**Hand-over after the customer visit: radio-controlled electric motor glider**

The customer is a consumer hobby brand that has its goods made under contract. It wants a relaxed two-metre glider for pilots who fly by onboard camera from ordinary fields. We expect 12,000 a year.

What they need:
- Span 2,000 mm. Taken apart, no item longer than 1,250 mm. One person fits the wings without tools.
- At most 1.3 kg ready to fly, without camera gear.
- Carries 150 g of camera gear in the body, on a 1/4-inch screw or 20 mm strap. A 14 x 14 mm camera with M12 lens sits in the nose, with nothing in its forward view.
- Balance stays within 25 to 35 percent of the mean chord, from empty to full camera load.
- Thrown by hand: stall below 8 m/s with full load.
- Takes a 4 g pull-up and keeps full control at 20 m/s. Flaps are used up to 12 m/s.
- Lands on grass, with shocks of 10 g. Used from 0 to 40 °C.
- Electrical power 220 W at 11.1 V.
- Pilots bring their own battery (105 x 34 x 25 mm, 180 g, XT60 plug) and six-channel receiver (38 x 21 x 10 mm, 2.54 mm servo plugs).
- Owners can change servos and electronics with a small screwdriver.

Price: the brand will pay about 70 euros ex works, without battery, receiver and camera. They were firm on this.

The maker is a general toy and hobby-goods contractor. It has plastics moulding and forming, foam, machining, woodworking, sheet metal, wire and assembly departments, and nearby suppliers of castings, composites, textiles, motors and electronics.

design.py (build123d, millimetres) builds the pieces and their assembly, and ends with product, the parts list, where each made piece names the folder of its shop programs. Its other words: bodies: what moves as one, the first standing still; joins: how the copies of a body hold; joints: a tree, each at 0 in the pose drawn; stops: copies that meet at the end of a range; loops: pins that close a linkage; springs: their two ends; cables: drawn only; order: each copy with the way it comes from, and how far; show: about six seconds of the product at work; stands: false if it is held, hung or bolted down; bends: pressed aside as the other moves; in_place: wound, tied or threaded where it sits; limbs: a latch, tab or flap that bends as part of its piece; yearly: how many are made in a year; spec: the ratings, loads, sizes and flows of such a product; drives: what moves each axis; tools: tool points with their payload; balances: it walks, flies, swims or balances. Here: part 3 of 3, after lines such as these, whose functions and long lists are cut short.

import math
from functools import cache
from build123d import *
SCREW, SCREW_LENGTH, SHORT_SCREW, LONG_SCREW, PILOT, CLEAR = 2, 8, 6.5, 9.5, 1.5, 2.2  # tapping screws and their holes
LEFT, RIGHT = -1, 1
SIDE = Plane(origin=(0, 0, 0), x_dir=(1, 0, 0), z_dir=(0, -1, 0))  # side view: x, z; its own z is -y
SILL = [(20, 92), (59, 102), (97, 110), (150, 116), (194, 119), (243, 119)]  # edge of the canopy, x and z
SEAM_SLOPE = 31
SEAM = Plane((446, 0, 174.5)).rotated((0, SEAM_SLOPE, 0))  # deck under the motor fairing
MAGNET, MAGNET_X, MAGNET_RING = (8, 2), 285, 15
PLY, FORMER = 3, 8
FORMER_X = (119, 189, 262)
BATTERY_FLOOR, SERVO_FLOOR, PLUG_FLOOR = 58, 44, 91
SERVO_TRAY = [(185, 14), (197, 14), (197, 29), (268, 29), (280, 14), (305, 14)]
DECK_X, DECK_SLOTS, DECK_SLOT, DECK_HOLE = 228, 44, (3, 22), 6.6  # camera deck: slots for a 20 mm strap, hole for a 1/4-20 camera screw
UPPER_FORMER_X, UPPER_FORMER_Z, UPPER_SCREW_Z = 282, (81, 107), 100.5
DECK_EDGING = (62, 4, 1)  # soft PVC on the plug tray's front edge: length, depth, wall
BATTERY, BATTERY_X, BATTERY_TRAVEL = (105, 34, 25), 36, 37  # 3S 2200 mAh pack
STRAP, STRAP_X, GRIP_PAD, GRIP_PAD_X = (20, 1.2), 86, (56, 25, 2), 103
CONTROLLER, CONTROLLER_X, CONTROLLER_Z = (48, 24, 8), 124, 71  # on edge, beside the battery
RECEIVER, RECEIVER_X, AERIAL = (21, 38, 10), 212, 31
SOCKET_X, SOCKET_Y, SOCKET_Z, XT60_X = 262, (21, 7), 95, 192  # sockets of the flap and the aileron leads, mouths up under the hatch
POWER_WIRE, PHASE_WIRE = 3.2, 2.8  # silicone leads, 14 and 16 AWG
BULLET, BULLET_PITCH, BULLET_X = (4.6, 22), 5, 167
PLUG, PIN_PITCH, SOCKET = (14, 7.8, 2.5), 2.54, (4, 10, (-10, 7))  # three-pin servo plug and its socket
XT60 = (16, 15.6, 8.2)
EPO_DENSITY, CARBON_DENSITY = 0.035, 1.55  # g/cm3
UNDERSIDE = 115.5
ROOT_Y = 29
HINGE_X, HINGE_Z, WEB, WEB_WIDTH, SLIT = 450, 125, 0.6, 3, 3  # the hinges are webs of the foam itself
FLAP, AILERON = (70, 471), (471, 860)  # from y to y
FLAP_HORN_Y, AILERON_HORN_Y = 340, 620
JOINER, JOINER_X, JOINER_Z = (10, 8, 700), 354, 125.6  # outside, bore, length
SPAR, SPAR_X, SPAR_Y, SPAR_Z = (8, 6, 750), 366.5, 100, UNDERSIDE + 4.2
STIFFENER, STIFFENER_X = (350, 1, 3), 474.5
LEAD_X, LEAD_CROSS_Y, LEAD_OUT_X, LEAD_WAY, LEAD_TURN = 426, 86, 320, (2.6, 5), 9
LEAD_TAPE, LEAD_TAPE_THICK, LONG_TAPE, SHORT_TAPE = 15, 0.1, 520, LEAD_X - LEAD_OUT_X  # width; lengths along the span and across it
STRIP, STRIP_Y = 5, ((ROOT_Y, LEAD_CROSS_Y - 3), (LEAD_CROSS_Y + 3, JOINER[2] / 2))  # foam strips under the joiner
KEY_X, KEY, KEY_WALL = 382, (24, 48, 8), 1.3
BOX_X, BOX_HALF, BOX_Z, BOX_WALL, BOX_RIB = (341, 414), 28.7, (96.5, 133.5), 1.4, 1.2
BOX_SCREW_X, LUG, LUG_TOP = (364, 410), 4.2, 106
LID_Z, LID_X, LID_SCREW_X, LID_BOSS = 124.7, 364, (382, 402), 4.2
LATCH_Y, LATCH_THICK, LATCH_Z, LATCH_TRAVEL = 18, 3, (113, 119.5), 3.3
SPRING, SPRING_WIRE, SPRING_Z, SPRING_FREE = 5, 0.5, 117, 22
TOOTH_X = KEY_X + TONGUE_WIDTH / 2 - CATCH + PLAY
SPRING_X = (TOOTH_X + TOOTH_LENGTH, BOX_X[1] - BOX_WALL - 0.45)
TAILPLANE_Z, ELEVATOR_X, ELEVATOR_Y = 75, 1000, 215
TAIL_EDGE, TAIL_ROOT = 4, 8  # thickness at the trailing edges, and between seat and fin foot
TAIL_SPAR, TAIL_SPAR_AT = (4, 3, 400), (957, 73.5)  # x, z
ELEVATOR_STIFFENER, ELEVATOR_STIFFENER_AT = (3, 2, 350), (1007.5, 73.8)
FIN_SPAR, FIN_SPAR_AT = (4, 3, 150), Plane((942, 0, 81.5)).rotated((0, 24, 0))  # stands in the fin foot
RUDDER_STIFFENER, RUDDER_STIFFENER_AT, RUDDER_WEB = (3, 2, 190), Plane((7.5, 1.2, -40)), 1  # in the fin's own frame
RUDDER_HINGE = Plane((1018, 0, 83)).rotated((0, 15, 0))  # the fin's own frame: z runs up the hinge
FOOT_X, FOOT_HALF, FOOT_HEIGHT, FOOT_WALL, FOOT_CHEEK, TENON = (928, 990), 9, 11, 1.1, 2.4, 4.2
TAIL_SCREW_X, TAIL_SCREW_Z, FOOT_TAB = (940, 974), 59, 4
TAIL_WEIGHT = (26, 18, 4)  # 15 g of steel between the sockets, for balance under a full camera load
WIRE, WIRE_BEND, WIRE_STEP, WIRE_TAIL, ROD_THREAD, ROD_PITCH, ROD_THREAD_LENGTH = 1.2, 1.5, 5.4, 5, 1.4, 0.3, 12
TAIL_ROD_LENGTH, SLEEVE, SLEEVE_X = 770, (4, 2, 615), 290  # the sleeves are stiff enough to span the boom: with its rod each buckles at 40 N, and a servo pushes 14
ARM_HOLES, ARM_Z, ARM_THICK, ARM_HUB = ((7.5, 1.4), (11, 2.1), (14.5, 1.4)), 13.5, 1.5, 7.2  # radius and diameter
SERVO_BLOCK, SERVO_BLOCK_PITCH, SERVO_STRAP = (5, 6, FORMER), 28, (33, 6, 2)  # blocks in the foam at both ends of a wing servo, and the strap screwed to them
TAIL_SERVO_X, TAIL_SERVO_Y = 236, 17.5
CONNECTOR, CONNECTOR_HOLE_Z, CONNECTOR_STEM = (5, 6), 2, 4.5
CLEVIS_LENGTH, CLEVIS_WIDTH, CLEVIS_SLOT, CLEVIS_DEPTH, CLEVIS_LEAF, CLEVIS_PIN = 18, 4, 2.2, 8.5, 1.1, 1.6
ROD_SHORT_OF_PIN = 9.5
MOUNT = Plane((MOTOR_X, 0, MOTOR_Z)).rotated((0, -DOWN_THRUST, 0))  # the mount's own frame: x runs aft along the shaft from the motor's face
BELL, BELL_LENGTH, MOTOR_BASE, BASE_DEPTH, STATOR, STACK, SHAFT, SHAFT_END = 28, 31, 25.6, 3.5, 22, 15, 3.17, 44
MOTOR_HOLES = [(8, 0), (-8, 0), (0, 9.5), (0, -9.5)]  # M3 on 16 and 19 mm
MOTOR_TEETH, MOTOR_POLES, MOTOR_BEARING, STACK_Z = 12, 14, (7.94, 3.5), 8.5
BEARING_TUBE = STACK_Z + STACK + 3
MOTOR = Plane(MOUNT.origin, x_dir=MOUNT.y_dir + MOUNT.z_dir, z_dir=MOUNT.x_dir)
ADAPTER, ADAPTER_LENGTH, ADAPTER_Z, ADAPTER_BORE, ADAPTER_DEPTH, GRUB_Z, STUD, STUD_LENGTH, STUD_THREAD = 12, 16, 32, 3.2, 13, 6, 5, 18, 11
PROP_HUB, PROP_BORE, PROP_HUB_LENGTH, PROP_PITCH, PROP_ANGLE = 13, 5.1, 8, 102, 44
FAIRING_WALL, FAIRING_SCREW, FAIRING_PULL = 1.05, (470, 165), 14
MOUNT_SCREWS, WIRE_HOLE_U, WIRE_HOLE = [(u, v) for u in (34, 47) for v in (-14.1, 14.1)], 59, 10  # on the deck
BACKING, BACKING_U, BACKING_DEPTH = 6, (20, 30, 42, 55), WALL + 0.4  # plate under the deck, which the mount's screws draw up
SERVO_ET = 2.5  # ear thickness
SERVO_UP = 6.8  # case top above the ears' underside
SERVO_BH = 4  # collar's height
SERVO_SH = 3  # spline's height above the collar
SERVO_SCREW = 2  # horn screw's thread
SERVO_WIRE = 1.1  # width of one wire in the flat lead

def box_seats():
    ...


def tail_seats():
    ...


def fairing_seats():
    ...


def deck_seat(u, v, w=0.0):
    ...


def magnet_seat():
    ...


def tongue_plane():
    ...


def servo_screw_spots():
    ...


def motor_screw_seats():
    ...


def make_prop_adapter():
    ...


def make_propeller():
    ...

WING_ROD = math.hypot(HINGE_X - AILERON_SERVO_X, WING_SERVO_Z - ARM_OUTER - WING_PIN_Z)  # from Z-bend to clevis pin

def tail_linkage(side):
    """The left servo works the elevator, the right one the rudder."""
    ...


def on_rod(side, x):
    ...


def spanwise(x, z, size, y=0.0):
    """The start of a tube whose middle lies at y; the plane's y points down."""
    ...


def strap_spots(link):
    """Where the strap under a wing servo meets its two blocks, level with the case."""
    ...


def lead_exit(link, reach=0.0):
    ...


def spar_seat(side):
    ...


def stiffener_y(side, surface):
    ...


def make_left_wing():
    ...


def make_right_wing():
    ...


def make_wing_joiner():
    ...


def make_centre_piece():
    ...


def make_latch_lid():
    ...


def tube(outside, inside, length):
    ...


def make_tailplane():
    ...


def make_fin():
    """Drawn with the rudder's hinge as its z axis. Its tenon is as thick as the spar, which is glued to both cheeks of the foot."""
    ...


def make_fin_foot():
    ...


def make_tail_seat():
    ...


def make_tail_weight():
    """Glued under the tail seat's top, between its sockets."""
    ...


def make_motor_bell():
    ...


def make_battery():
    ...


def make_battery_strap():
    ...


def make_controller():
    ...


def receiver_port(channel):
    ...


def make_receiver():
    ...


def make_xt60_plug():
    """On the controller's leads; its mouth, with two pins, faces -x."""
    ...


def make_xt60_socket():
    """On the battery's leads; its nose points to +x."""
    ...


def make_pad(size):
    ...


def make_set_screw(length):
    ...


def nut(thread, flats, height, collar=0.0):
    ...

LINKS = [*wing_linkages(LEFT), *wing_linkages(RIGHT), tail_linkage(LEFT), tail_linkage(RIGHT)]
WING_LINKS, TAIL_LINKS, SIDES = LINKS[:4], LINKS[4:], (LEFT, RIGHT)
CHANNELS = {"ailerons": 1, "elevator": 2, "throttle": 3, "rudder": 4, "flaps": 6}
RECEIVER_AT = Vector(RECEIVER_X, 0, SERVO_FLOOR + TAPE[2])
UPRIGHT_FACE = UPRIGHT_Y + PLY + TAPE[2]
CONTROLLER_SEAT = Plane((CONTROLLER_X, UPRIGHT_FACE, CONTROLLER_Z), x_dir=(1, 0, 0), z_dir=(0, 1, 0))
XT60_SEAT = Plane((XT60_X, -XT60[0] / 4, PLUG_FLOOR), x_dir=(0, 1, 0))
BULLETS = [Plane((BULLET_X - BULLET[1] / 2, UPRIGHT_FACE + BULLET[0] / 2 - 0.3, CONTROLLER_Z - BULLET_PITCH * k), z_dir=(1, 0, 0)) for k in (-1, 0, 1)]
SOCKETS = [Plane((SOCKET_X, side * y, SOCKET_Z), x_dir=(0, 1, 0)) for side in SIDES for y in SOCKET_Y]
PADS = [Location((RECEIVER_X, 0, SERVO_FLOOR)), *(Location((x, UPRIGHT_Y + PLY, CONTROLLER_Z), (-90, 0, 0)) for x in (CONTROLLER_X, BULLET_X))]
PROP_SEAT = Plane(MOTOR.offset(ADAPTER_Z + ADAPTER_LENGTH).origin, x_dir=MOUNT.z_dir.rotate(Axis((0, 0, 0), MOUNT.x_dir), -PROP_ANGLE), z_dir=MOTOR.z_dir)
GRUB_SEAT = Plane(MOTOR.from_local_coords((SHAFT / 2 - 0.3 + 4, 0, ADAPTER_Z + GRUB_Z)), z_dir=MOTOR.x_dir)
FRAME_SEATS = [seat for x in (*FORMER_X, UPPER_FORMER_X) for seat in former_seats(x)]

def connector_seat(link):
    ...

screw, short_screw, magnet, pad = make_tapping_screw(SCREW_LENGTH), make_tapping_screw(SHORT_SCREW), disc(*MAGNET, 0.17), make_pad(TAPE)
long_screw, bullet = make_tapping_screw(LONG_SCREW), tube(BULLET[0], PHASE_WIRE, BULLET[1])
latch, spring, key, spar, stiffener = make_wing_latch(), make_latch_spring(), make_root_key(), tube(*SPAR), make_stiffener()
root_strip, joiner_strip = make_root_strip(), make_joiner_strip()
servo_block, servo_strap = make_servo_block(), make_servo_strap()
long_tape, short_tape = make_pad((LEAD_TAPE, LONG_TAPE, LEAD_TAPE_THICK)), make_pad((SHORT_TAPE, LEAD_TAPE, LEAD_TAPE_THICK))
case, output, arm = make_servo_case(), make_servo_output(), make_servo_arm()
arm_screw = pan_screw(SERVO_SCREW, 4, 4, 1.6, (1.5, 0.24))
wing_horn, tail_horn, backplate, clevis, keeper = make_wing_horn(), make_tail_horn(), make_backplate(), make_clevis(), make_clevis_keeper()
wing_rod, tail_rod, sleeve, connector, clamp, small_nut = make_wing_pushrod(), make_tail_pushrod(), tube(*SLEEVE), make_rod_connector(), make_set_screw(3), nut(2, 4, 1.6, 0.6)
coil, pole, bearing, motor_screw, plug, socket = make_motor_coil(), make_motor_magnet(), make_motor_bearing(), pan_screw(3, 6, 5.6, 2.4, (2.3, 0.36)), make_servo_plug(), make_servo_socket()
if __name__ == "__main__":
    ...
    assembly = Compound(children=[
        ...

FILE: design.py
        *[MOTOR.location * place * coil for place in PolarLocations(0, MOTOR_TEETH)],  # Motor coil
        *[MOTOR.offset(z).location * bearing for z in (0, BEARING_TUBE - MOTOR_BEARING[1])],  # Motor bearing
        MOTOR.location * make_motor_bell(),  # Motor bell-1
        *[MOTOR.location * place * pole for place in PolarLocations(0, MOTOR_POLES)],  # Motor magnet
        *[seat.location * motor_screw for seat in motor_screw_seats()],  # Motor screw
        MOTOR.offset(ADAPTER_Z).location * make_prop_adapter(),  # Prop adapter-1
        GRUB_SEAT.location * make_set_screw(4),  # Adapter screw-1
        PROP_SEAT.location * make_propeller(),  # Propeller-1
        PROP_SEAT.offset(PROP_HUB_LENGTH).location * tube(10, 5.3, 1),  # Prop washer-1
        PROP_SEAT.offset(PROP_HUB_LENGTH + 1).location * nut(STUD, 8, 4.7, 1.5),  # Prop nut-1
        Location() * make_centre_piece(),  # Centre piece-1
        *[seat.location * screw for seat in box_seats()],  # Centre piece screw
        *[Location((0, side * LATCH_Y, 0)) * SIDE.location * latch for side in SIDES],  # Wing latch
        *[Plane((SPRING_X[0], side * LATCH_Y, SPRING_Z), z_dir=(1, 0, 0)).location * spring for side in SIDES],  # Latch spring
        Location((0, 0, LID_Z)) * make_latch_lid(),  # Latch lid-1
        *[Location((x, 0, LID_Z + BOX_WALL)) * short_screw for x in LID_SCREW_X],  # Lid screw
        spanwise(JOINER_X, JOINER_Z, JOINER).location * make_wing_joiner(),  # Wing joiner-1
        Location() * make_left_wing(),  # Left wing-1
        Location() * make_right_wing(),  # Right wing-1
        *[Location((JOINER_X, side * sum(STRIP_Y[0]) / 2, UNDERSIDE)) * root_strip for side in SIDES],  # Root strip
        *[Location((JOINER_X, side * sum(STRIP_Y[1]) / 2, UNDERSIDE)) * joiner_strip for side in SIDES],  # Joiner strip
        *[spar_seat(side).location * spar for side in SIDES],  # Wing spar
        *[Location((KEY_X, side * ROOT_Y, UNDERSIDE), (0, 0, 90 - 90 * side)) * key for side in SIDES],  # Root key
        *[Location((STIFFENER_X, stiffener_y(side, surface), UNDERSIDE)) * stiffener for side in SIDES for surface in (FLAP, AILERON)],  # Wing stiffener
        *[Location(spot) * servo_block for link in WING_LINKS for spot in strap_spots(link)],  # Servo block
        *[Location(sum(strap_spots(link), Vector(0, 0, 0)) / 2) * servo_strap for link in WING_LINKS],  # Servo strap
        *[Plane(spot - Vector(0, 0, SERVO_STRAP[2]), z_dir=(0, 0, -1)).location * short_screw for link in WING_LINKS for spot in strap_spots(link)],  # Strap screw
        *[Location((LEAD_X, side * (LEAD_CROSS_Y + (LONG_TAPE - LEAD_TAPE) / 2), UNDERSIDE - LEAD_TAPE_THICK)) * long_tape for side in SIDES],  # Long lead tape
        *[Location((LEAD_X - (SHORT_TAPE + LEAD_TAPE) / 2, side * LEAD_CROSS_Y, UNDERSIDE - LEAD_TAPE_THICK)) * short_tape for side in SIDES],  # Short lead tape
        Location() * make_tail_seat(),  # Tail seat-1
        Location((sum(TAIL_SCREW_X) / 2, 0, TAILPLANE_Z - TAIL_ROOT / 2 - FOOT_WALL - TAIL_WEIGHT[2])) * make_tail_weight(),  # Tail weight-1
        Location() * make_tailplane(),  # Tailplane-1
        spanwise(*TAIL_SPAR_AT, TAIL_SPAR).location * tube(*TAIL_SPAR),  # Tailplane spar-1
        spanwise(*ELEVATOR_STIFFENER_AT, ELEVATOR_STIFFENER).location * tube(*ELEVATOR_STIFFENER),  # Elevator stiffener-1
        RUDDER_HINGE.location * make_fin(),  # Fin-1
        FIN_SPAR_AT.location * tube(*FIN_SPAR),  # Fin spar-1
        RUDDER_HINGE.location * RUDDER_STIFFENER_AT.location * tube(*RUDDER_STIFFENER),  # Rudder stiffener-1
        Location() * make_fin_foot(),  # Fin foot-1
        *[seat.location * long_screw for seat in tail_seats()],  # Tail screw
        *[link.servo.location * case for link in LINKS],  # Servo case
        *[link.arm.location * output for link in LINKS],  # Servo output
        *[link.arm.location * arm for link in LINKS],  # Servo arm
        *[link.arm.offset(ARM_Z + ARM_THICK).location * arm_screw for link in LINKS],  # Arm screw
        *[Location((x, y, SERVO_FLOOR + SERVO_ET)) * short_screw for x, y in servo_screw_spots()],  # Servo screw
        *[Plane(link.eye, x_dir=link.way, z_dir=link.servo.z_dir).location * wing_rod for link in WING_LINKS],  # Wing pushrod
        *[Plane(link.pin - link.way * ROD_SHORT_OF_PIN, z_dir=link.way).location * tail_rod for link in TAIL_LINKS],  # Tail pushrod
        *[Plane(on_rod(side, SLEEVE_X), z_dir=tail_linkage(side).way).location * sleeve for side in SIDES],  # Rod sleeve
        *[connector_seat(link).location * connector for link in TAIL_LINKS],  # Rod connector
        *[connector_seat(link).offset(CONNECTOR_HOLE_Z + WIRE / 2 + 3).location * clamp for link in TAIL_LINKS],  # Connector screw
        *[connector_seat(link).offset(-ARM_THICK - 0.2).location * Rot(X=180) * small_nut for link in TAIL_LINKS],  # Connector nut
        *[link.clevis.location * clevis for link in LINKS],  # Clevis
        *[link.clevis.location * keeper for link in LINKS],  # Clevis keeper
        *[link.horn.location * wing_horn for link in WING_LINKS],  # Wing horn
        *[link.horn.location * tail_horn for link in TAIL_LINKS],  # Tail horn
        *[link.backplate.location * backplate for link in LINKS],  # Backplate
        *[place * pad for place in PADS],  # Foam tape
        Location(RECEIVER_AT) * make_receiver(),  # Receiver-1
        *[Location(RECEIVER_AT + receiver_port(channel)) * plug for channel in CHANNELS.values()],  # Receiver plug
        *[seat.location * socket for seat in SOCKETS],  # Y-lead socket
        *[seat.location * plug for seat in SOCKETS],  # Wing servo plug
        CONTROLLER_SEAT.location * make_controller(),  # Speed controller-1
        XT60_SEAT.location * make_xt60_plug(),  # Controller plug-1
        XT60_SEAT.location * make_xt60_socket(),  # Battery plug-1
        *[seat.location * bullet for seat in BULLETS],  # Motor connector
        Location((GRIP_PAD_X, 0, BATTERY_FLOOR)) * make_pad(GRIP_PAD),  # Battery pad-1
        Location((BATTERY_X + BATTERY[0] / 2, 0, BATTERY_FLOOR + GRIP_PAD[2])) * make_battery(),  # Battery-1
        Location((STRAP_X, 0, BATTERY_FLOOR)) * make_battery_strap(),  # Battery strap-1
    ])


# ---- The product
UP, DOWN, AFT = (0, 0, 1), (0, 0, -1), (1, 0, 0)
SOCKET_PINS, RECEIVER_PINS = (-1, 0, 0), (0, 1, 0)  # the way from minus over plus to pulse
HATCH_X, LIFT = 215, (0, 0, 130)  # where pieces pass the hatch, and the move out of it
SERVO, OUTRUNNER = "hobby servo micro 9 g, plastic gears, 0.15 N m", "brushless outrunner motor 2215 1400 KV, 11.1 V, 30 A peak"
CLEVIS = "nylon snap clevis for an M1.4 rod, 1.6 mm pin, with silicone keeper"
WHITE, BLACK = "white plastic", "black plastic"
HANDS = {LEFT: "Left", RIGHT: "Right"}


def xyz(vector):
    return [round(v, 4) for v in Vector(vector)]


def copies(name, count, first=1):
    return [f"{name}-{k}" for k in range(first, first + count)]


def made(material, finish, *names, **more):
    return {name: {"folder": name.lower().replace(" ", "_"), "material": material, "finish": finish, **more} for name in names}


def bought(name, material, finish, grams, **more):
    return {"bought": name, "material": material, "finish": finish, "grams": grams, **more}


def carbon_tube(size):
    outside, inside, length = size
    return bought(f"pultruded carbon tube {outside} x {inside} x {length}", "carbon fibre", BLACK, round(CARBON_DENSITY * math.pi / 4 * (outside ** 2 - inside ** 2) * length / 1000, 1))


def thread(male, diameter, pitch, start, end):
    return {"male": male, "d": diameter, "pitch": pitch, "from": xyz(start), "to": xyz(end)}


def put(names, way, travel, **more):
    return {"put": [names] if isinstance(names, str) else names, "from": xyz(way), "travel": travel, **more}


def put_by(name, *moves, **more):
    return {"put": [name], "path": [xyz(move) for move in moves], **more}


def screwed(name, seats, travel=10, first=1):
    return [put(f"{name}-{k}", seat.z_dir, travel) for k, seat in enumerate(seats, first)]


def group(name, base, *steps):
    return {"group": name, "steps": [{"put": [base] if isinstance(base, str) else base}, *steps]}


def swung_in(name, x):
    """A former goes through the hatch lengthwise and is then turned across."""
    return put_by(name, (HATCH_X - x, 0, 0), LIFT, turn={"at": [x, 0, 0], "axis": UP, "angle": 90})


def horn_name(k):
    return f"Wing horn-{k}" if k <= len(WING_LINKS) else f"Tail horn-{k - len(WING_LINKS)}"


def horn_steps(k, **more):
    through = LINKS[k - 1].horn.z_dir
    return [put(horn_name(k), -through, 16, **more), put(f"Backplate-{k}", through, 8)]


def clevis_step(k, travel):
    return put([f"Clevis-{k}", f"Clevis keeper-{k}"], LINKS[k - 1].way, travel)


def wing_servo_steps(k):
    """The lead is laid in its groove as the servo goes in, and the clevis is snapped on the horn."""
    link = LINKS[k - 1]
    return [group(link.name, f"Wing pushrod-{k}", {"put": [f"Servo arm-{k}"], "along": f"Wing pushrod-{k}"}, put([f"Servo case-{k}", f"Servo output-{k}"], -link.servo.z_dir, 12),
                  put(f"Arm screw-{k}", link.servo.z_dir, 8), clevis_step(k, 14)),
            put(f"@{link.name}", DOWN, 35), put(f"Servo strap-{k}", DOWN, 15), put(copies("Strap screw", 2, 2 * k - 1), DOWN, 15)]


def tail_servo_steps(k, n):
    name = LINKS[k - 1].name
    return [group(f"{name} arm", f"Servo arm-{k}", put(f"Rod connector-{n}", UP, 8), put(f"Connector nut-{n}", DOWN, 6)),
            put([f"Servo case-{k}", f"Servo output-{k}"], UP, 25), put(copies("Servo screw", 2, 2 * n - 1), UP, 10),
            put(f"@{name} arm", UP, 10), put(f"Arm screw-{k}", UP, 8)]


def wing_steps(side, n):
    hand, surfaces = HANDS[side], (2 * n - 1, 2 * n)
    return [group(f"{hand} panel", f"{hand} wing-1", put(f"Wing spar-{n}", DOWN, 15), put([f"Root strip-{n}", f"Joiner strip-{n}"], DOWN, 12), put(f"Root key-{n}", DOWN, 15),
                  put([f"Wing stiffener-{k}" for k in surfaces], DOWN, 8), put(copies("Servo block", 4, 4 * n - 3), DOWN, 15), *(step for k in surfaces for step in (*horn_steps(k), *wing_servo_steps(k))),
                  put_by(f"Long lead tape-{n}", (0, 0, -3), (0, -side * FLAP_HORN_Y, 0), (0, 0, -20)), put(f"Short lead tape-{n}", DOWN, 20)),  # the long tape passes between wing and flap rod
            put(f"@{hand} panel", (0, side, 0), JOINER[2] / 2, aside={f"Wing latch-{n}": [LATCH_TRAVEL, 0, 0]})]


def cable(diameter, finish, *corners):
    """A lead along straight runs with rounded corners."""
    corners = [Vector(p) for p in corners]
    ways = [(b - a).normalized() for a, b in zip(corners, corners[1:])]
    points = [(corners[0], ways[0])]
    for corner, before, after in zip(corners[1:], ways, ways[1:]):
        cut = 3.5 * diameter * math.tan(math.radians(before.get_angle(after) / 2)) + 0.3
        points += [(corner - before * cut, before), (corner + after * cut, after)]
    return {"d": diameter, "finish": finish, "through": [["frame", xyz(p), xyz(way)] for p, way in (*points, (corners[-1], ways[-1]))]}


def beside(shift, *corners):
    """The corners of a run that keeps its distance from another; shift: the offset at the start."""
    corners, row = [Vector(p) for p in corners], [Vector(shift)]
    ways = [(b - a).normalized() for a, b in zip(corners, corners[1:])]
    for before, after in zip(ways, [*ways[1:], ways[-1]]):
        row.append(row[-1] - before * (row[-1].dot(before + after) / before.dot(before + after)))
    return [p + step for p, step in zip(corners, row)]


def flat_lead(across, *corners, pins=None):
    """Minus, plus and pulse side by side; across: the way of their row at the start. pins: its way in the plug at the end, to which it twists before the last bend."""
    cores = []
    for k, colour in enumerate(("brown", "red", "orange"), -1):
        run = beside(Vector(across) * (k * SERVO_WIRE), *corners)
        if pins:
            run[-1], run[-2] = beside(Vector(pins) * (k * SERVO_WIRE), *corners[::-1])[:2]
        cores.append(cable(SERVO_WIRE, f"{colour} rubber", *run))
    return cores


def into_receiver(channel, height, shift=0.0):
    top = RECEIVER_AT + receiver_port(CHANNELS[channel]) + Vector(shift, 0, PLUG[0])
    return [Vector(top.X, top.Y, height), top]


def wing_lead(k):
    """Along its lane of the groove, out of the root ahead of the centre piece, and down into its socket from above."""
    start, end, side, lane = lead_exit(WING_LINKS[k]), SOCKETS[k].offset(PLUG[0]).origin, SIDES[k // 2], LEAD_WAY[0] / 2 * (k % 2 - 0.5)
    z, cross = UNDERSIDE + LEAD_WAY[1] / 2, side * (LEAD_CROSS_Y - lane)
    ramp = (start + Vector(2, 0, 0), (start.X + 11, start.Y, z))
    return flat_lead(UP, start, *ramp, (LEAD_X + lane, start.Y, z), (LEAD_X + lane, cross, z), (LEAD_OUT_X + lane, cross, z), (LEAD_OUT_X + lane, end.Y, z), (end.X, end.Y, z), end)


def y_lead(k):
    start, side, low = SOCKETS[k].offset(SOCKET[2][0]).origin, SIDES[k // 2], PLUG_FLOOR - 13
    branch = into_receiver(("flaps", "ailerons")[k % 2], low + 6.5 * (k % 2) + 1.5 * side, -side * SERVO_WIRE / 2)
    return flat_lead(SOCKET_PINS, start, (start.X, start.Y, low), (TAIL_SERVO_X + 10, start.Y, low), *branch, pins=RECEIVER_PINS)


def tail_lead(link, side):
    front, lane, low = lead_exit(link, 8), side * 2.5, SERVO_FLOOR + 6
    return flat_lead((0, 1, 0), lead_exit(link), front, (front.X, lane, front.Z), (TAIL_SERVO_X, lane, front.Z), (TAIL_SERVO_X, lane, low), (front.X + 3, lane, low),
                     (front.X + 3, lane, 73 - lane), *into_receiver(link.name, 73 - lane), pins=RECEIVER_PINS)


def power_leads(side, finish):
    """The XT60 pair lies on the plug tray, on leads long enough to lift it out of the hatch and part it with both hands."""
    x, z, tail, outer = XT60_X + side * 3.6, PLUG_FLOOR + XT60[2] / 2, 0.75 * XT60[0], side * 2.4
    level, y, pack, front = CONTROLLER_Z - side * 3.6, UPRIGHT_FACE + CONTROLLER[2] / 2, BATTERY_X + BATTERY[0], CONTROLLER_X - CONTROLLER[0] / 2
    return [cable(POWER_WIRE, finish, (pack, -6, level), (pack + 16, -6, level), (pack + 26 + outer, -27 - outer, z), (x, -27 - outer, z), (x, -tail, z)),
            cable(POWER_WIRE, finish, (front, y, level), (front - 15 - outer, y, level), (front - 15 - outer, y - 2, 101 + outer), (x, 27 + outer, z), (x, tail, z))]


def throttle_lead():
    y, z = UPRIGHT_FACE + CONTROLLER[2] / 2, CONTROLLER_Z + 10.5
    return flat_lead((0, 1, 0), (CONTROLLER_X + CONTROLLER[0] / 2, y, z), (BULLET_X, y, z), *into_receiver("throttle", z), pins=RECEIVER_PINS)


def phase_lead(k, finish):
    """Aft through its connector, past the servos, under the wing lock and up the pylon."""
    pitch, joint, lane, low, hole = PHASE_WIRE + 0.1, BULLETS[k + 1].origin, SERVO_TRAY[2][1], UPPER_FORMER_Z[0] - 8, deck_seat(WIRE_HOLE_U, 0)
    bundle = beside((0, 0.58 * pitch if k == 0 else -0.29 * pitch, -k * pitch / 2), (BOX_X[0], 0, low), (BOX_X[1] + 30, 0, low), hole.offset(-12).origin, hole.offset(5).origin, MOUNT.from_local_coords((2, 0, -14)))
    return cable(PHASE_WIRE, finish, (CONTROLLER_X + CONTROLLER[0] / 2, joint.Y, joint.Z), (RECEIVER_X - 10, joint.Y, joint.Z), (TAIL_SERVO_X - 8, lane, low - k * pitch), (UPPER_FORMER_X - 15, lane, low - k * pitch), *bundle)


def limb(k):
    link, side = LINKS[k - 1], math.copysign(1, LINKS[k - 1].hinge.Y)
    if link.name == "rudder":
        piece, box, carried = "Fin-1", [[0, -20, -70], [120, 20, 200]], ["Rudder stiffener-1"]
    elif link.name == "elevator":
        piece, box, carried = "Tailplane-1", [[ELEVATOR_X, -ELEVATOR_Y, 60], [1060, ELEVATOR_Y, 90]], ["Elevator stiffener-1"]
    else:
        y0, y1 = sorted(side * y for y in (FLAP if k % 2 else AILERON))
        piece, box, carried = f"{HANDS[side]} wing-1", [[HINGE_X, y0, 100], [520, y1, 145]], [f"Wing stiffener-{k}"]
    return {"name": link.name, "of": piece, "box": box, "at": xyz(link.hinge), "axis": xyz(link.hinge_axis), "range": list(link.throw), "with": [horn_name(k), f"Backplate-{k}", *carried]}


def hinge(name, on, at, axis, **more):
    return {"name": name, "type": "hinge", "on": on, "moves": name, "at": xyz(at), "axis": xyz(axis), **more}


def sticks(turns, seconds, flap=0, roll=0, pitch=0, yaw=0):
    angles = (flap, roll, flap, -roll, pitch, yaw)
    return {"move": {"propeller": 360 * turns, **{f"{link.name} servo": link.servo_angle(angle) for link, angle in zip(LINKS, angles)}}, "seconds": seconds, "steady": True}


MOTOR_FIXED = ["Motor base-1", "Motor stator-1", *copies("Motor coil", MOTOR_TEETH), *copies("Motor bearing", 2)]
MOTOR_TURNING = ["Motor bell-1", *copies("Motor magnet", MOTOR_POLES)]
RUDDER_BACK = xyz(LINKS[-1].way * -8)  # the rod slides forward in its open connector while the horn goes on

product = {
    "name": "Ranger 2000 radio-controlled motor glider",
    "yearly": 12000,
    "pieces": {
        **made("ABS", WHITE, "Fuselage", "Camera fairing", "Left scoop", "Right scoop", "Motor fairing", "Centre piece", "Latch lid", "Root key", "Tail seat", "Fin foot", "Servo strap"),
        **made("ABS", BLACK, "Canopy"),
        **made("ABS", WHITE, "Canopy tongue", flexible=True),
        **made("foam", WHITE, "Left wing", "Right wing", "Root strip", "Joiner strip", "Tailplane", "Fin", "Canopy base"),
        **made("plywood", "plywood", "Front former", "Middle former", "Rear former", "Upper former", "Battery tray", "Servo tray", "Plug tray", "Controller wall",
               "Front sleeve former", "Rear sleeve former", "Backing plate", "Magnet ring", "Servo block"),
        **made("PA6-GF30", BLACK, "Motor mount", "Propeller"),
        **made("acetal (POM)", WHITE, "Wing latch"),
        **made("PA6", WHITE, "Wing horn", "Tail horn", "Backplate"),
        **made("spring steel", "steel", "Latch spring"),
        **made("stainless steel 304", "stainless steel", "Tail weight"),
        **made("stainless steel 304", "stainless steel", "Wing pushrod",
               threads=[thread(True, ROD_THREAD, ROD_PITCH, *((WING_ROD - ROD_SHORT_OF_PIN - less, 0, WIRE_STEP / 2) for less in (0, ROD_THREAD_LENGTH)))]),
        **made("stainless steel 304", "stainless steel", "Tail pushrod", flexible=True, threads=[thread(True, ROD_THREAD, ROD_PITCH, (0, 0, 0), (0, 0, -ROD_THREAD_LENGTH))]),
        **made("aluminium 6061-T6", "aluminium", "Prop adapter",
               threads=[thread(True, STUD, 0.8, *((0, 0, ADAPTER_LENGTH + STUD_LENGTH - less) for less in (0, STUD_THREAD))), thread(False, 3, 0.5, (ADAPTER / 2, 0, GRUB_Z), (ADAPTER_BORE / 2, 0, GRUB_Z))]),
        "Wing joiner": bought("pultruded carbon tube 10 x 8 x 700", "carbon fibre", BLACK, 30),
        **{name: carbon_tube(size) for name, size in (("Wing spar", SPAR), ("Tailplane spar", TAIL_SPAR), ("Elevator stiffener", ELEVATOR_STIFFENER), ("Fin spar", FIN_SPAR),
                                                      ("Rudder stiffener", RUDDER_STIFFENER), ("Rod sleeve", SLEEVE))},
        "Wing stiffener": bought("pultruded carbon strip 3 x 1 x 350", "carbon fibre", BLACK, 1.6),
        # The clevis's thread sets the rod's length; it cannot turn while it is snapped on the horn and the rod's other end is held.
        "Clevis": bought(CLEVIS, "PA6", WHITE, 0.25, flexible=True, threads=[thread(False, ROD_THREAD, ROD_PITCH, (-CLEVIS_LENGTH, 0, 0), (-CLEVIS_DEPTH, 0, 0))]),
        "Clevis keeper": bought(CLEVIS, "silicone", "white rubber", 0.03),
        "Motor base": bought(OUTRUNNER, "aluminium", "aluminium", 5.5, threads=[thread(False, 3, 0.5, (*spot, 0), (*spot, BASE_DEPTH)) for spot in MOTOR_HOLES]),
        "Motor stator": bought(OUTRUNNER, "steel", "steel", 19),
        "Motor coil": bought(OUTRUNNER, "copper", "copper", 0.8),
        "Motor bearing": bought(OUTRUNNER, "steel", "steel", 0.8),
        "Motor bell": bought(OUTRUNNER, "steel", "aluminium", 17),
        "Motor magnet": bought(OUTRUNNER, "neodymium", "nickel", 0.6),
        "Servo case": bought(SERVO, "pa6 glass-filled", BLACK, 8.3),
        "Servo output": bought(SERVO, "acetal", WHITE, 0.3, threads=[thread(False, SERVO_SCREW, 0.4, *((0, 0, SERVO_UP + SERVO_BH + z) for z in (SERVO_SH, -1)))]),
        "Servo arm": bought("nylon arm for a 21-tooth micro spline", "PA6", WHITE, 0.3),
        "Rod connector": bought("pushrod connector for 1.2 mm wire", "brass", "nickel", 0.8,
                                threads=[thread(True, 2, 0.4, (0, 0, -ARM_THICK), (0, 0, -CONNECTOR_STEM)), thread(False, 3, 0.5, (0, 0, CONNECTOR[1]), (0, 0, CONNECTOR_HOLE_Z))]),
        "Speed controller": bought("brushless speed controller 30 A, 3S, with 5 V 3 A switching regulator and cut-off at low voltage, stall and heat", "FR4", "red plastic", 25),
        "Receiver": bought("6-channel 2.4 GHz radio receiver 5 V", "ABS", BLACK, 8),
        "Battery": bought("lithium-polymer battery pack 3S 11.1 V 2200 mAh 25C", "lithium-polymer", "blue plastic", 180),
        "Battery strap": bought("hook-and-loop strap 20 x 200", "nylon webbing", "black fabric", 3, flexible=True),
        "Battery pad": bought("self-adhesive hook-and-loop pad 25 x 56", "nylon webbing", "black fabric", 1),
        "Deck edging": bought(f"soft PVC U edging for a {PLY} mm edge, {DECK_EDGING[0]} long", "PVC", "black rubber", 0.9),
        "Motor connector": bought("bullet connector pair 3.5 mm, 40 A, in shrink sleeve", "brass", BLACK, 1.1),
        "Cable bush": bought("nylon snap bush for a 10 mm hole, bore 8", "PA6", BLACK, 0.3, flexible=True),
        "Controller plug": bought("XT60 plug 60 A, male", "PA6", "yellow plastic", 3.4),
        "Battery plug": bought("XT60 plug 60 A, female", "PA6", "yellow plastic", 3.4),
        **{name: bought("3-pin servo plug 2.54 mm, 3 A", "PA6", BLACK, 0.4) for name in ("Receiver plug", "Wing servo plug")},
        "Y-lead socket": bought("3-pin servo socket 2.54 mm, 3 A", "PA6", BLACK, 0.6),
        "Long lead tape": bought(f"self-adhesive vinyl tape {LEAD_TAPE} x {LEAD_TAPE_THICK} x {LONG_TAPE}", "PVC", WHITE, 1),
        "Short lead tape": bought(f"self-adhesive vinyl tape {LEAD_TAPE} x {LEAD_TAPE_THICK} x {SHORT_TAPE}", "PVC", WHITE, 0.2),
        "Foam tape": bought("double-sided foam tape 20 x 16 x 1", "foam", "grey rubber", 0.1),

        **{name: {"bought": f"TAPPING {SCREW}x{SCREW_LENGTH}"} for name in ("Former screw", "Centre piece screw")},
        **{name: {"bought": f"TAPPING {SCREW}x{LONG_SCREW}"} for name in ("Tail screw", "Mount screw", "Tray screw")},
        **{name: {"bought": f"TAPPING {SCREW}x{SHORT_SCREW}"} for name in ("Fairing screw", "Lid screw", "Servo screw", "Strap screw")},
        "Motor screw": {"bought": "ISO7045 M3x6"},
        "Arm screw": {"bought": "ISO7045 M2x4"},
        "Adapter screw": {"bought": "ISO4026 M3x4"},
        "Connector screw": {"bought": "ISO4026 M3x3"},
        "Connector nut": {"bought": "ISO10511 M2"},
        "Prop washer": {"bought": "ISO7089 M5"},
        "Prop nut": {"bought": "ISO7040 M5"},
        "Magnet": {"bought": f"MAGNET {MAGNET[0]}x{MAGNET[1]}"},
    },
    "bodies": {
        "frame": [],
        "propeller": [*MOTOR_TURNING, "Prop adapter-1", "Adapter screw-1", "Propeller-1", "Prop washer-1", "Prop nut-1"],
        **{f"{link.name} servo": [f"Servo output-{k}", f"Servo arm-{k}", f"Arm screw-{k}"] for k, link in enumerate(LINKS, 1)},
        **{f"{link.name} rod": [f"Wing pushrod-{k}", f"Clevis-{k}", f"Clevis keeper-{k}"] for k, link in enumerate(WING_LINKS, 1)},
        **{f"{link.name} connector": [f"Rod connector-{n}", f"Connector screw-{n}", f"Connector nut-{n}"] for n, link in enumerate(TAIL_LINKS, 1)},
        **{f"{link.name} rod": [f"Tail pushrod-{n}", f"Clevis-{n + 4}", f"Clevis keeper-{n + 4}"] for n, link in enumerate(TAIL_LINKS, 1)},
        "left latch": ["Wing latch-1"],
        "right latch": ["Wing latch-2"],
    },
    "joins": [
        *([name, "Fuselage-1", "glue"] for name in ("Camera fairing-1", "Left scoop-1", "Right scoop-1", "Magnet ring-1", "Rear sleeve former-1")),
        ["Cable bush-1", "Fuselage-1", "snap"],
        ["Magnet-1", "Magnet ring-1", "glue"],
        *([name, "Canopy base-1", "glue"] for name in ("Canopy-1", "Canopy tongue-1", "Magnet-2")),
        ["Magnet-2", "Magnet-1", "magnet"],
        *([f"{tray} tray-1", f"{former} former-1", "glue"] for tray, former in (("Battery", "Front"), ("Battery", "Middle"), ("Servo", "Middle"), ("Servo", "Rear"), ("Servo", "Front sleeve"))),
        *([name, "Battery tray-1", "glue"] for name in ("Controller wall-1", "Battery pad-1")),
        *([sleeve, "Rear sleeve former-1", "glue"] for sleeve in copies("Rod sleeve", 2)),
        *([name, f"{hand} wing-1", "glue"] for n, hand in enumerate(HANDS.values(), 1)
          for name in (f"Wing spar-{n}", f"Root strip-{n}", f"Joiner strip-{n}", f"Root key-{n}", *copies("Wing stiffener", 2, 2 * n - 1), *copies("Servo block", 4, 4 * n - 3), *copies("Wing horn", 2, 2 * n - 1),
                       f"Long lead tape-{n}", f"Short lead tape-{n}")),
        *([name, "Tailplane-1", "glue"] for name in ("Tailplane spar-1", "Elevator stiffener-1", "Tail horn-1")),
        *([screw, "Motor base-1", "glue"] for screw in copies("Motor screw", 4)), ["Adapter screw-1", "Prop adapter-1", "glue"],  # thread lock
        *([name, "Fin-1", "glue"] for name in ("Fin foot-1", "Fin spar-1", "Rudder stiffener-1", "Tail horn-2")),
        *([magnet, "Motor bell-1", "glue"] for magnet in copies("Motor magnet", MOTOR_POLES)),
        *([f"Backplate-{k}", horn_name(k), "snap"] for k in range(1, 7)),
        *([f"Clevis keeper-{k}", f"Clevis-{k}", "press"] for k in range(1, 7)),
        *([socket, "Plug tray-1", "glue"] for socket in copies("Y-lead socket", 4)),
        ["Deck edging-1", "Plug tray-1", "glue"],
        ["Tail weight-1", "Tail seat-1", "glue"],
        # Tape and pad are self-adhesive, and peel off when a unit is changed
        *([pad, tray, "glue"] for pad, tray in zip(copies("Foam tape", 3), ("Servo tray-1", "Controller wall-1", "Controller wall-1"))),
        *([name, f"Foam tape-{k}", "glue"] for name, k in (("Receiver-1", 1), ("Speed controller-1", 2), *((name, 3) for name in copies("Motor connector", 3)))),
        # Plugs are held by their sprung contacts and pull out by hand
        *([plug, "Receiver-1", "press"] for plug in copies("Receiver plug", 5)),
        *([f"Wing servo plug-{k}", f"Y-lead socket-{k}", "press"] for k in range(1, 5)),
        ["Battery plug-1", "Controller plug-1", "press"],
        ["Controller plug-1", "Plug tray-1", "rests"],
        # The strap closes on itself by hook and loop, and the pack clings to its pad likewise
        *(["Battery strap-1", name, "tie"] for name in ("Battery-1", "Battery tray-1")),
    ],
    "joints": [
        hinge("propeller", "frame", MOTOR.origin, -MOTOR.z_dir),
        *(hinge(f"{link.name} servo", "frame", link.arm.offset(ARM_Z).origin, link.servo.z_dir, range=sorted(link.servo_angle(a) for a in link.throw)) for link in LINKS),
        *(hinge(f"{link.name} rod", f"{link.name} servo", link.eye, link.servo.z_dir) for link in WING_LINKS),
        *(hinge(f"{link.name} connector", f"{link.name} servo", link.eye, UP) for link in TAIL_LINKS),
        # A tail rod is clamped in its connector and bends along its length
        *(hinge(f"{link.name} rod", f"{link.name} connector", link.start, (0, 1, 0), flexes=f"Tail pushrod-{n}") for n, link in enumerate(TAIL_LINKS, 1)),
        *({"name": f"{hand.lower()} latch", "type": "slide", "on": "frame", "moves": f"{hand.lower()} latch", "at": [TOOTH_X, side * LATCH_Y, SPRING_Z], "axis": AFT, "range": [0, LATCH_TRAVEL]}
          for side, hand in HANDS.items()),
    ],
    "stops": [{"joint": f"{hand.lower()} latch", "at": at, "between": [f"Wing latch-{n}", "Centre piece-1"]} for n, hand in enumerate(HANDS.values(), 1) for at in (0, LATCH_TRAVEL)],
    "springs": [{"copy": f"Latch spring-{n}", "from": [f"{hand.lower()} latch", [SPRING_X[0], side * LATCH_Y, SPRING_Z]], "to": ["frame", [SPRING_X[1], side * LATCH_Y, SPRING_Z]]}
                for n, (side, hand) in enumerate(HANDS.items(), 1)],
    "limbs": [limb(k) for k in range(1, 7)],
    "loops": [*({"between": [f"{link.name} rod", link.name], "at": xyz(link.pin), "axis": xyz(link.hinge_axis)} for link in WING_LINKS),
              # At the tail the pin tilts in the horn's wider hole
              *({"between": [f"{link.name} rod", link.name], "at": xyz(link.pin), "type": "ball"} for link in TAIL_LINKS)],
    "bends": [[f"Tail pushrod-{n}", f"Rod sleeve-{n}"] for n in (1, 2)],
    "drives": [{"joint": "propeller", "by": ["Motor stator-1", "Motor bell-1"], "rated": 0.13, "peak": 0.2, "speed": 72000},
               *({"joint": f"{link.name} servo", "by": [f"Servo case-{k}", f"Servo output-{k}"], "rated": 0.05, "peak": 0.15, "speed": 500} for k, link in enumerate(LINKS, 1))],
    # With its foam at EPO_DENSITY and TAIL_DENSITY it balances at 33 percent of the mean chord, and at 36 with the battery aft; a full load on the camera deck brings that to 27.
    "tools": [{"on": "Plug tray-1", "at": [DECK_X, 0, PLUG_FLOOR], "payload_kg": 0.15}],
    # 11.1 V rail: the battery (55 A at most) feeds the speed controller (30 A) through the XT60 pair, on 14 AWG leads. Pulling that plug stops everything.
    # As in every flight pack there is no fuse: the controller's cut-offs guard only what follows it, and the deck edging keeps the leads ahead of it from chafing. The pack's balance lead, for charging outside, is left off
    # Motor: three 16 AWG phase leads from the controller, 20 A at full throttle; it senses the rotor by back voltage and cuts the motor on loss of signal or at 3.1 V a cell.
    # 5 V rail: the controller's regulator (3 A) feeds the receiver through the throttle lead, channel 3. Each servo takes 0.15 A, 0.5 A stalled, on a flat three-core lead
    # that carries plus, minus and pulse; its potentiometer and driver are inside it. Ailerons: Y-lead on channel 1. Elevator: 2. Rudder: 4. Flaps: Y-lead on 6.
    # The wing leads are tagged flap and aileron. Leads are drawn taut; those of battery, wings and plug tray have slack to be unplugged
    "cables": [
        *power_leads(LEFT, "black rubber"), *power_leads(RIGHT, "red rubber"),
        *(phase_lead(k, f"{colour} rubber") for k, colour in enumerate(("black", "yellow", "red"), -1)), *throttle_lead(),
        *(core for k in range(4) for core in (*wing_lead(k), *y_lead(k))), *(core for link, side in zip(TAIL_LINKS, SIDES) for core in tail_lead(link, side)),
    ],
    "order": [
        {"put": ["Fuselage-1"]},
        put("Camera fairing-1", DOWN, 25),
        *(put(f"{hand} scoop-1", (0, side, 0), 25) for side, hand in HANDS.items()),
        put_by("Magnet ring-1", magnet_seat().z_dir * -20, (-70, 0, 0), LIFT),
        put("Magnet-1", magnet_seat().z_dir, 10),
        put("Rear sleeve former-1", (0, LEFT, 0), 45),
        # The backing plate comes in flat through the wing root's opening, and is tilted up against the deck.
        put_by("Backing plate-1", (-78, 0, -20), (0, -70, 0), turn={"at": xyz(deck_seat(BACKING_U[-1], 0, -25).origin), "axis": [0, -1, 0], "angle": SEAM_SLOPE}),
        put("Cable bush-1", SEAM.z_dir, 10),
        group("motor", "Motor mount-1", put([*MOTOR_FIXED, *MOTOR_TURNING], MOTOR.z_dir, 12), *screwed("Motor screw", motor_screw_seats(), 60)),
        put("@motor", SEAM.z_dir, 30),
        *screwed("Mount screw", [SEAM] * len(MOUNT_SCREWS)),
        put("Motor fairing-1", Vector(AFT).rotate(Axis.Y, -FAIRING_PULL), 120),
        *screwed("Fairing screw", fairing_seats()),
        *(group(f"latch {n}", f"Wing latch-{n}", put(f"Latch spring-{n}", AFT, 12)) for n in (1, 2)),
        group("wing lock", "Centre piece-1", put("@latch 1", UP, 30), put("@latch 2", UP, 30), put("Latch lid-1", UP, 15), put(copies("Lid screw", 2), UP, 15)),
        put_by("@wing lock", (200 - BOX_SCREW_X[0], 0, 0), LIFT),
        *screwed("Centre piece screw", box_seats()),
        put_by("Front former-1", (HATCH_X + 15 - FORMER_X[0], 0, 0), LIFT),
        swung_in("Rear former-1", FORMER_X[2]),
        swung_in("Middle former-1", FORMER_X[1]),
        *screwed("Former screw", FRAME_SEATS[:6]),
        group("servo tray", "Servo tray-1", *tail_servo_steps(5, 1), *tail_servo_steps(6, 2), put("Foam tape-1", UP, 5), put("Front sleeve former-1", UP, 8)),
        put_by("@servo tray", (0, 0, 62), (-45, 0, 0), LIFT),
        group("battery tray", "Battery tray-1", put("Battery pad-1", UP, 5)),
        put_by("@battery tray", (0, 0, 20), (45, 0, 0), LIFT),
        group("controller", "Controller wall-1", put(copies("Foam tape", 2, 2), (0, 1, 0), 5), put("Speed controller-1", (0, 1, 0), 10),
              *(put(name, (0, 1, 0), 10) for name in copies("Motor connector", 3))),
        put_by("@controller", (0, 0, 6), (0, -20, 0), LIFT),
        put("Receiver-1", UP, 120),
        *(step for n, link in enumerate(TAIL_LINKS, 1) for step in (put(f"Rod sleeve-{n}", link.way, 700), put(f"Tail pushrod-{n}", link.way, 800), clevis_step(n + 4, 25))),
        group("tail seat", "Tail seat-1", put("Tail weight-1", DOWN, 20)),
        put("@tail seat", UP, 25),
        group("tailplane", "Tailplane-1", put(["Tailplane spar-1", "Elevator stiffener-1"], DOWN, 8), *horn_steps(5)),
        put("@tailplane", UP, 30),
        group("fin", "Fin-1", put(["Fin spar-1", "Rudder stiffener-1"], (0, RIGHT, 0), 10), put("Fin foot-1", DOWN, 45)),
        put_by("@fin", (0, 0, 24), (15, 0, 36)),
        *screwed("Tail screw", tail_seats()),
        *horn_steps(6, aside={name: RUDDER_BACK for name in ("Tail pushrod-2", "Clevis-6", "Clevis keeper-6")}),
        put(copies("Connector screw", 2), UP, 120),
        swung_in("Upper former-1", UPPER_FORMER_X),
        *screwed("Former screw", FRAME_SEATS[6:], first=7),
        *(put(plug, UP, 110) for plug in copies("Receiver plug", 5)),
        group("plug tray", "Plug tray-1", put(copies("Y-lead socket", 4), UP, 15), put("Deck edging-1", (-1, 0, 0), 10)),
        put_by("@plug tray", (-10, 0, 0), (0, 0, 8), (-12, 0, 0), LIFT),
        put(copies("Tray screw", 2), UP, 100),
        put("Wing joiner-1", (0, LEFT, 0), JOINER[2] / 2 + 60),
        *wing_steps(LEFT, 1), *wing_steps(RIGHT, 2),
        put(copies("Wing servo plug", 4), UP, 90),
        put_by("Battery-1", (BATTERY_TRAVEL, 0, 1), LIFT),
        {"put": ["Battery strap-1"], "in_place": "threaded"},
        group("power plug", "Controller plug-1", put("Battery plug-1", -XT60_SEAT.x_dir, 12)),
        put("@power plug", UP, 100),
        group("canopy", "Canopy base-1", put("Magnet-2", -magnet_seat().z_dir, 8), put("Canopy tongue-1", -tongue_plane().z_dir, 8), put("Canopy-1", UP, 60)),
        put_by("@canopy", (8, 0, 2.5), LIFT, turn={"at": [SILL[0][0], 0, SILL[0][1]], "axis": [0, -1, 0], "angle": 3}),
        put("Prop adapter-1", MOTOR.z_dir, 20),
        put("Adapter screw-1", GRUB_SEAT.z_dir, 8),
        put("Propeller-1", MOTOR.z_dir, 30),
        put("Prop washer-1", MOTOR.z_dir, 15),
        put("Prop nut-1", MOTOR.z_dir, 15),
    ],
    "show": [sticks(3, 1, flap=15, pitch=-18), sticks(7, 1, roll=18, yaw=23), sticks(12, 1.3, roll=-18, yaw=-23), sticks(16, 1, pitch=18), sticks(19, 1, flap=34, pitch=-12), sticks(20, 0.7)],
    "stands": False,
    "balances": True,
    "spec": {"size": [1100, 2000, 251], "grams": 1120, "volts": 11.1, "watts": 220},
}
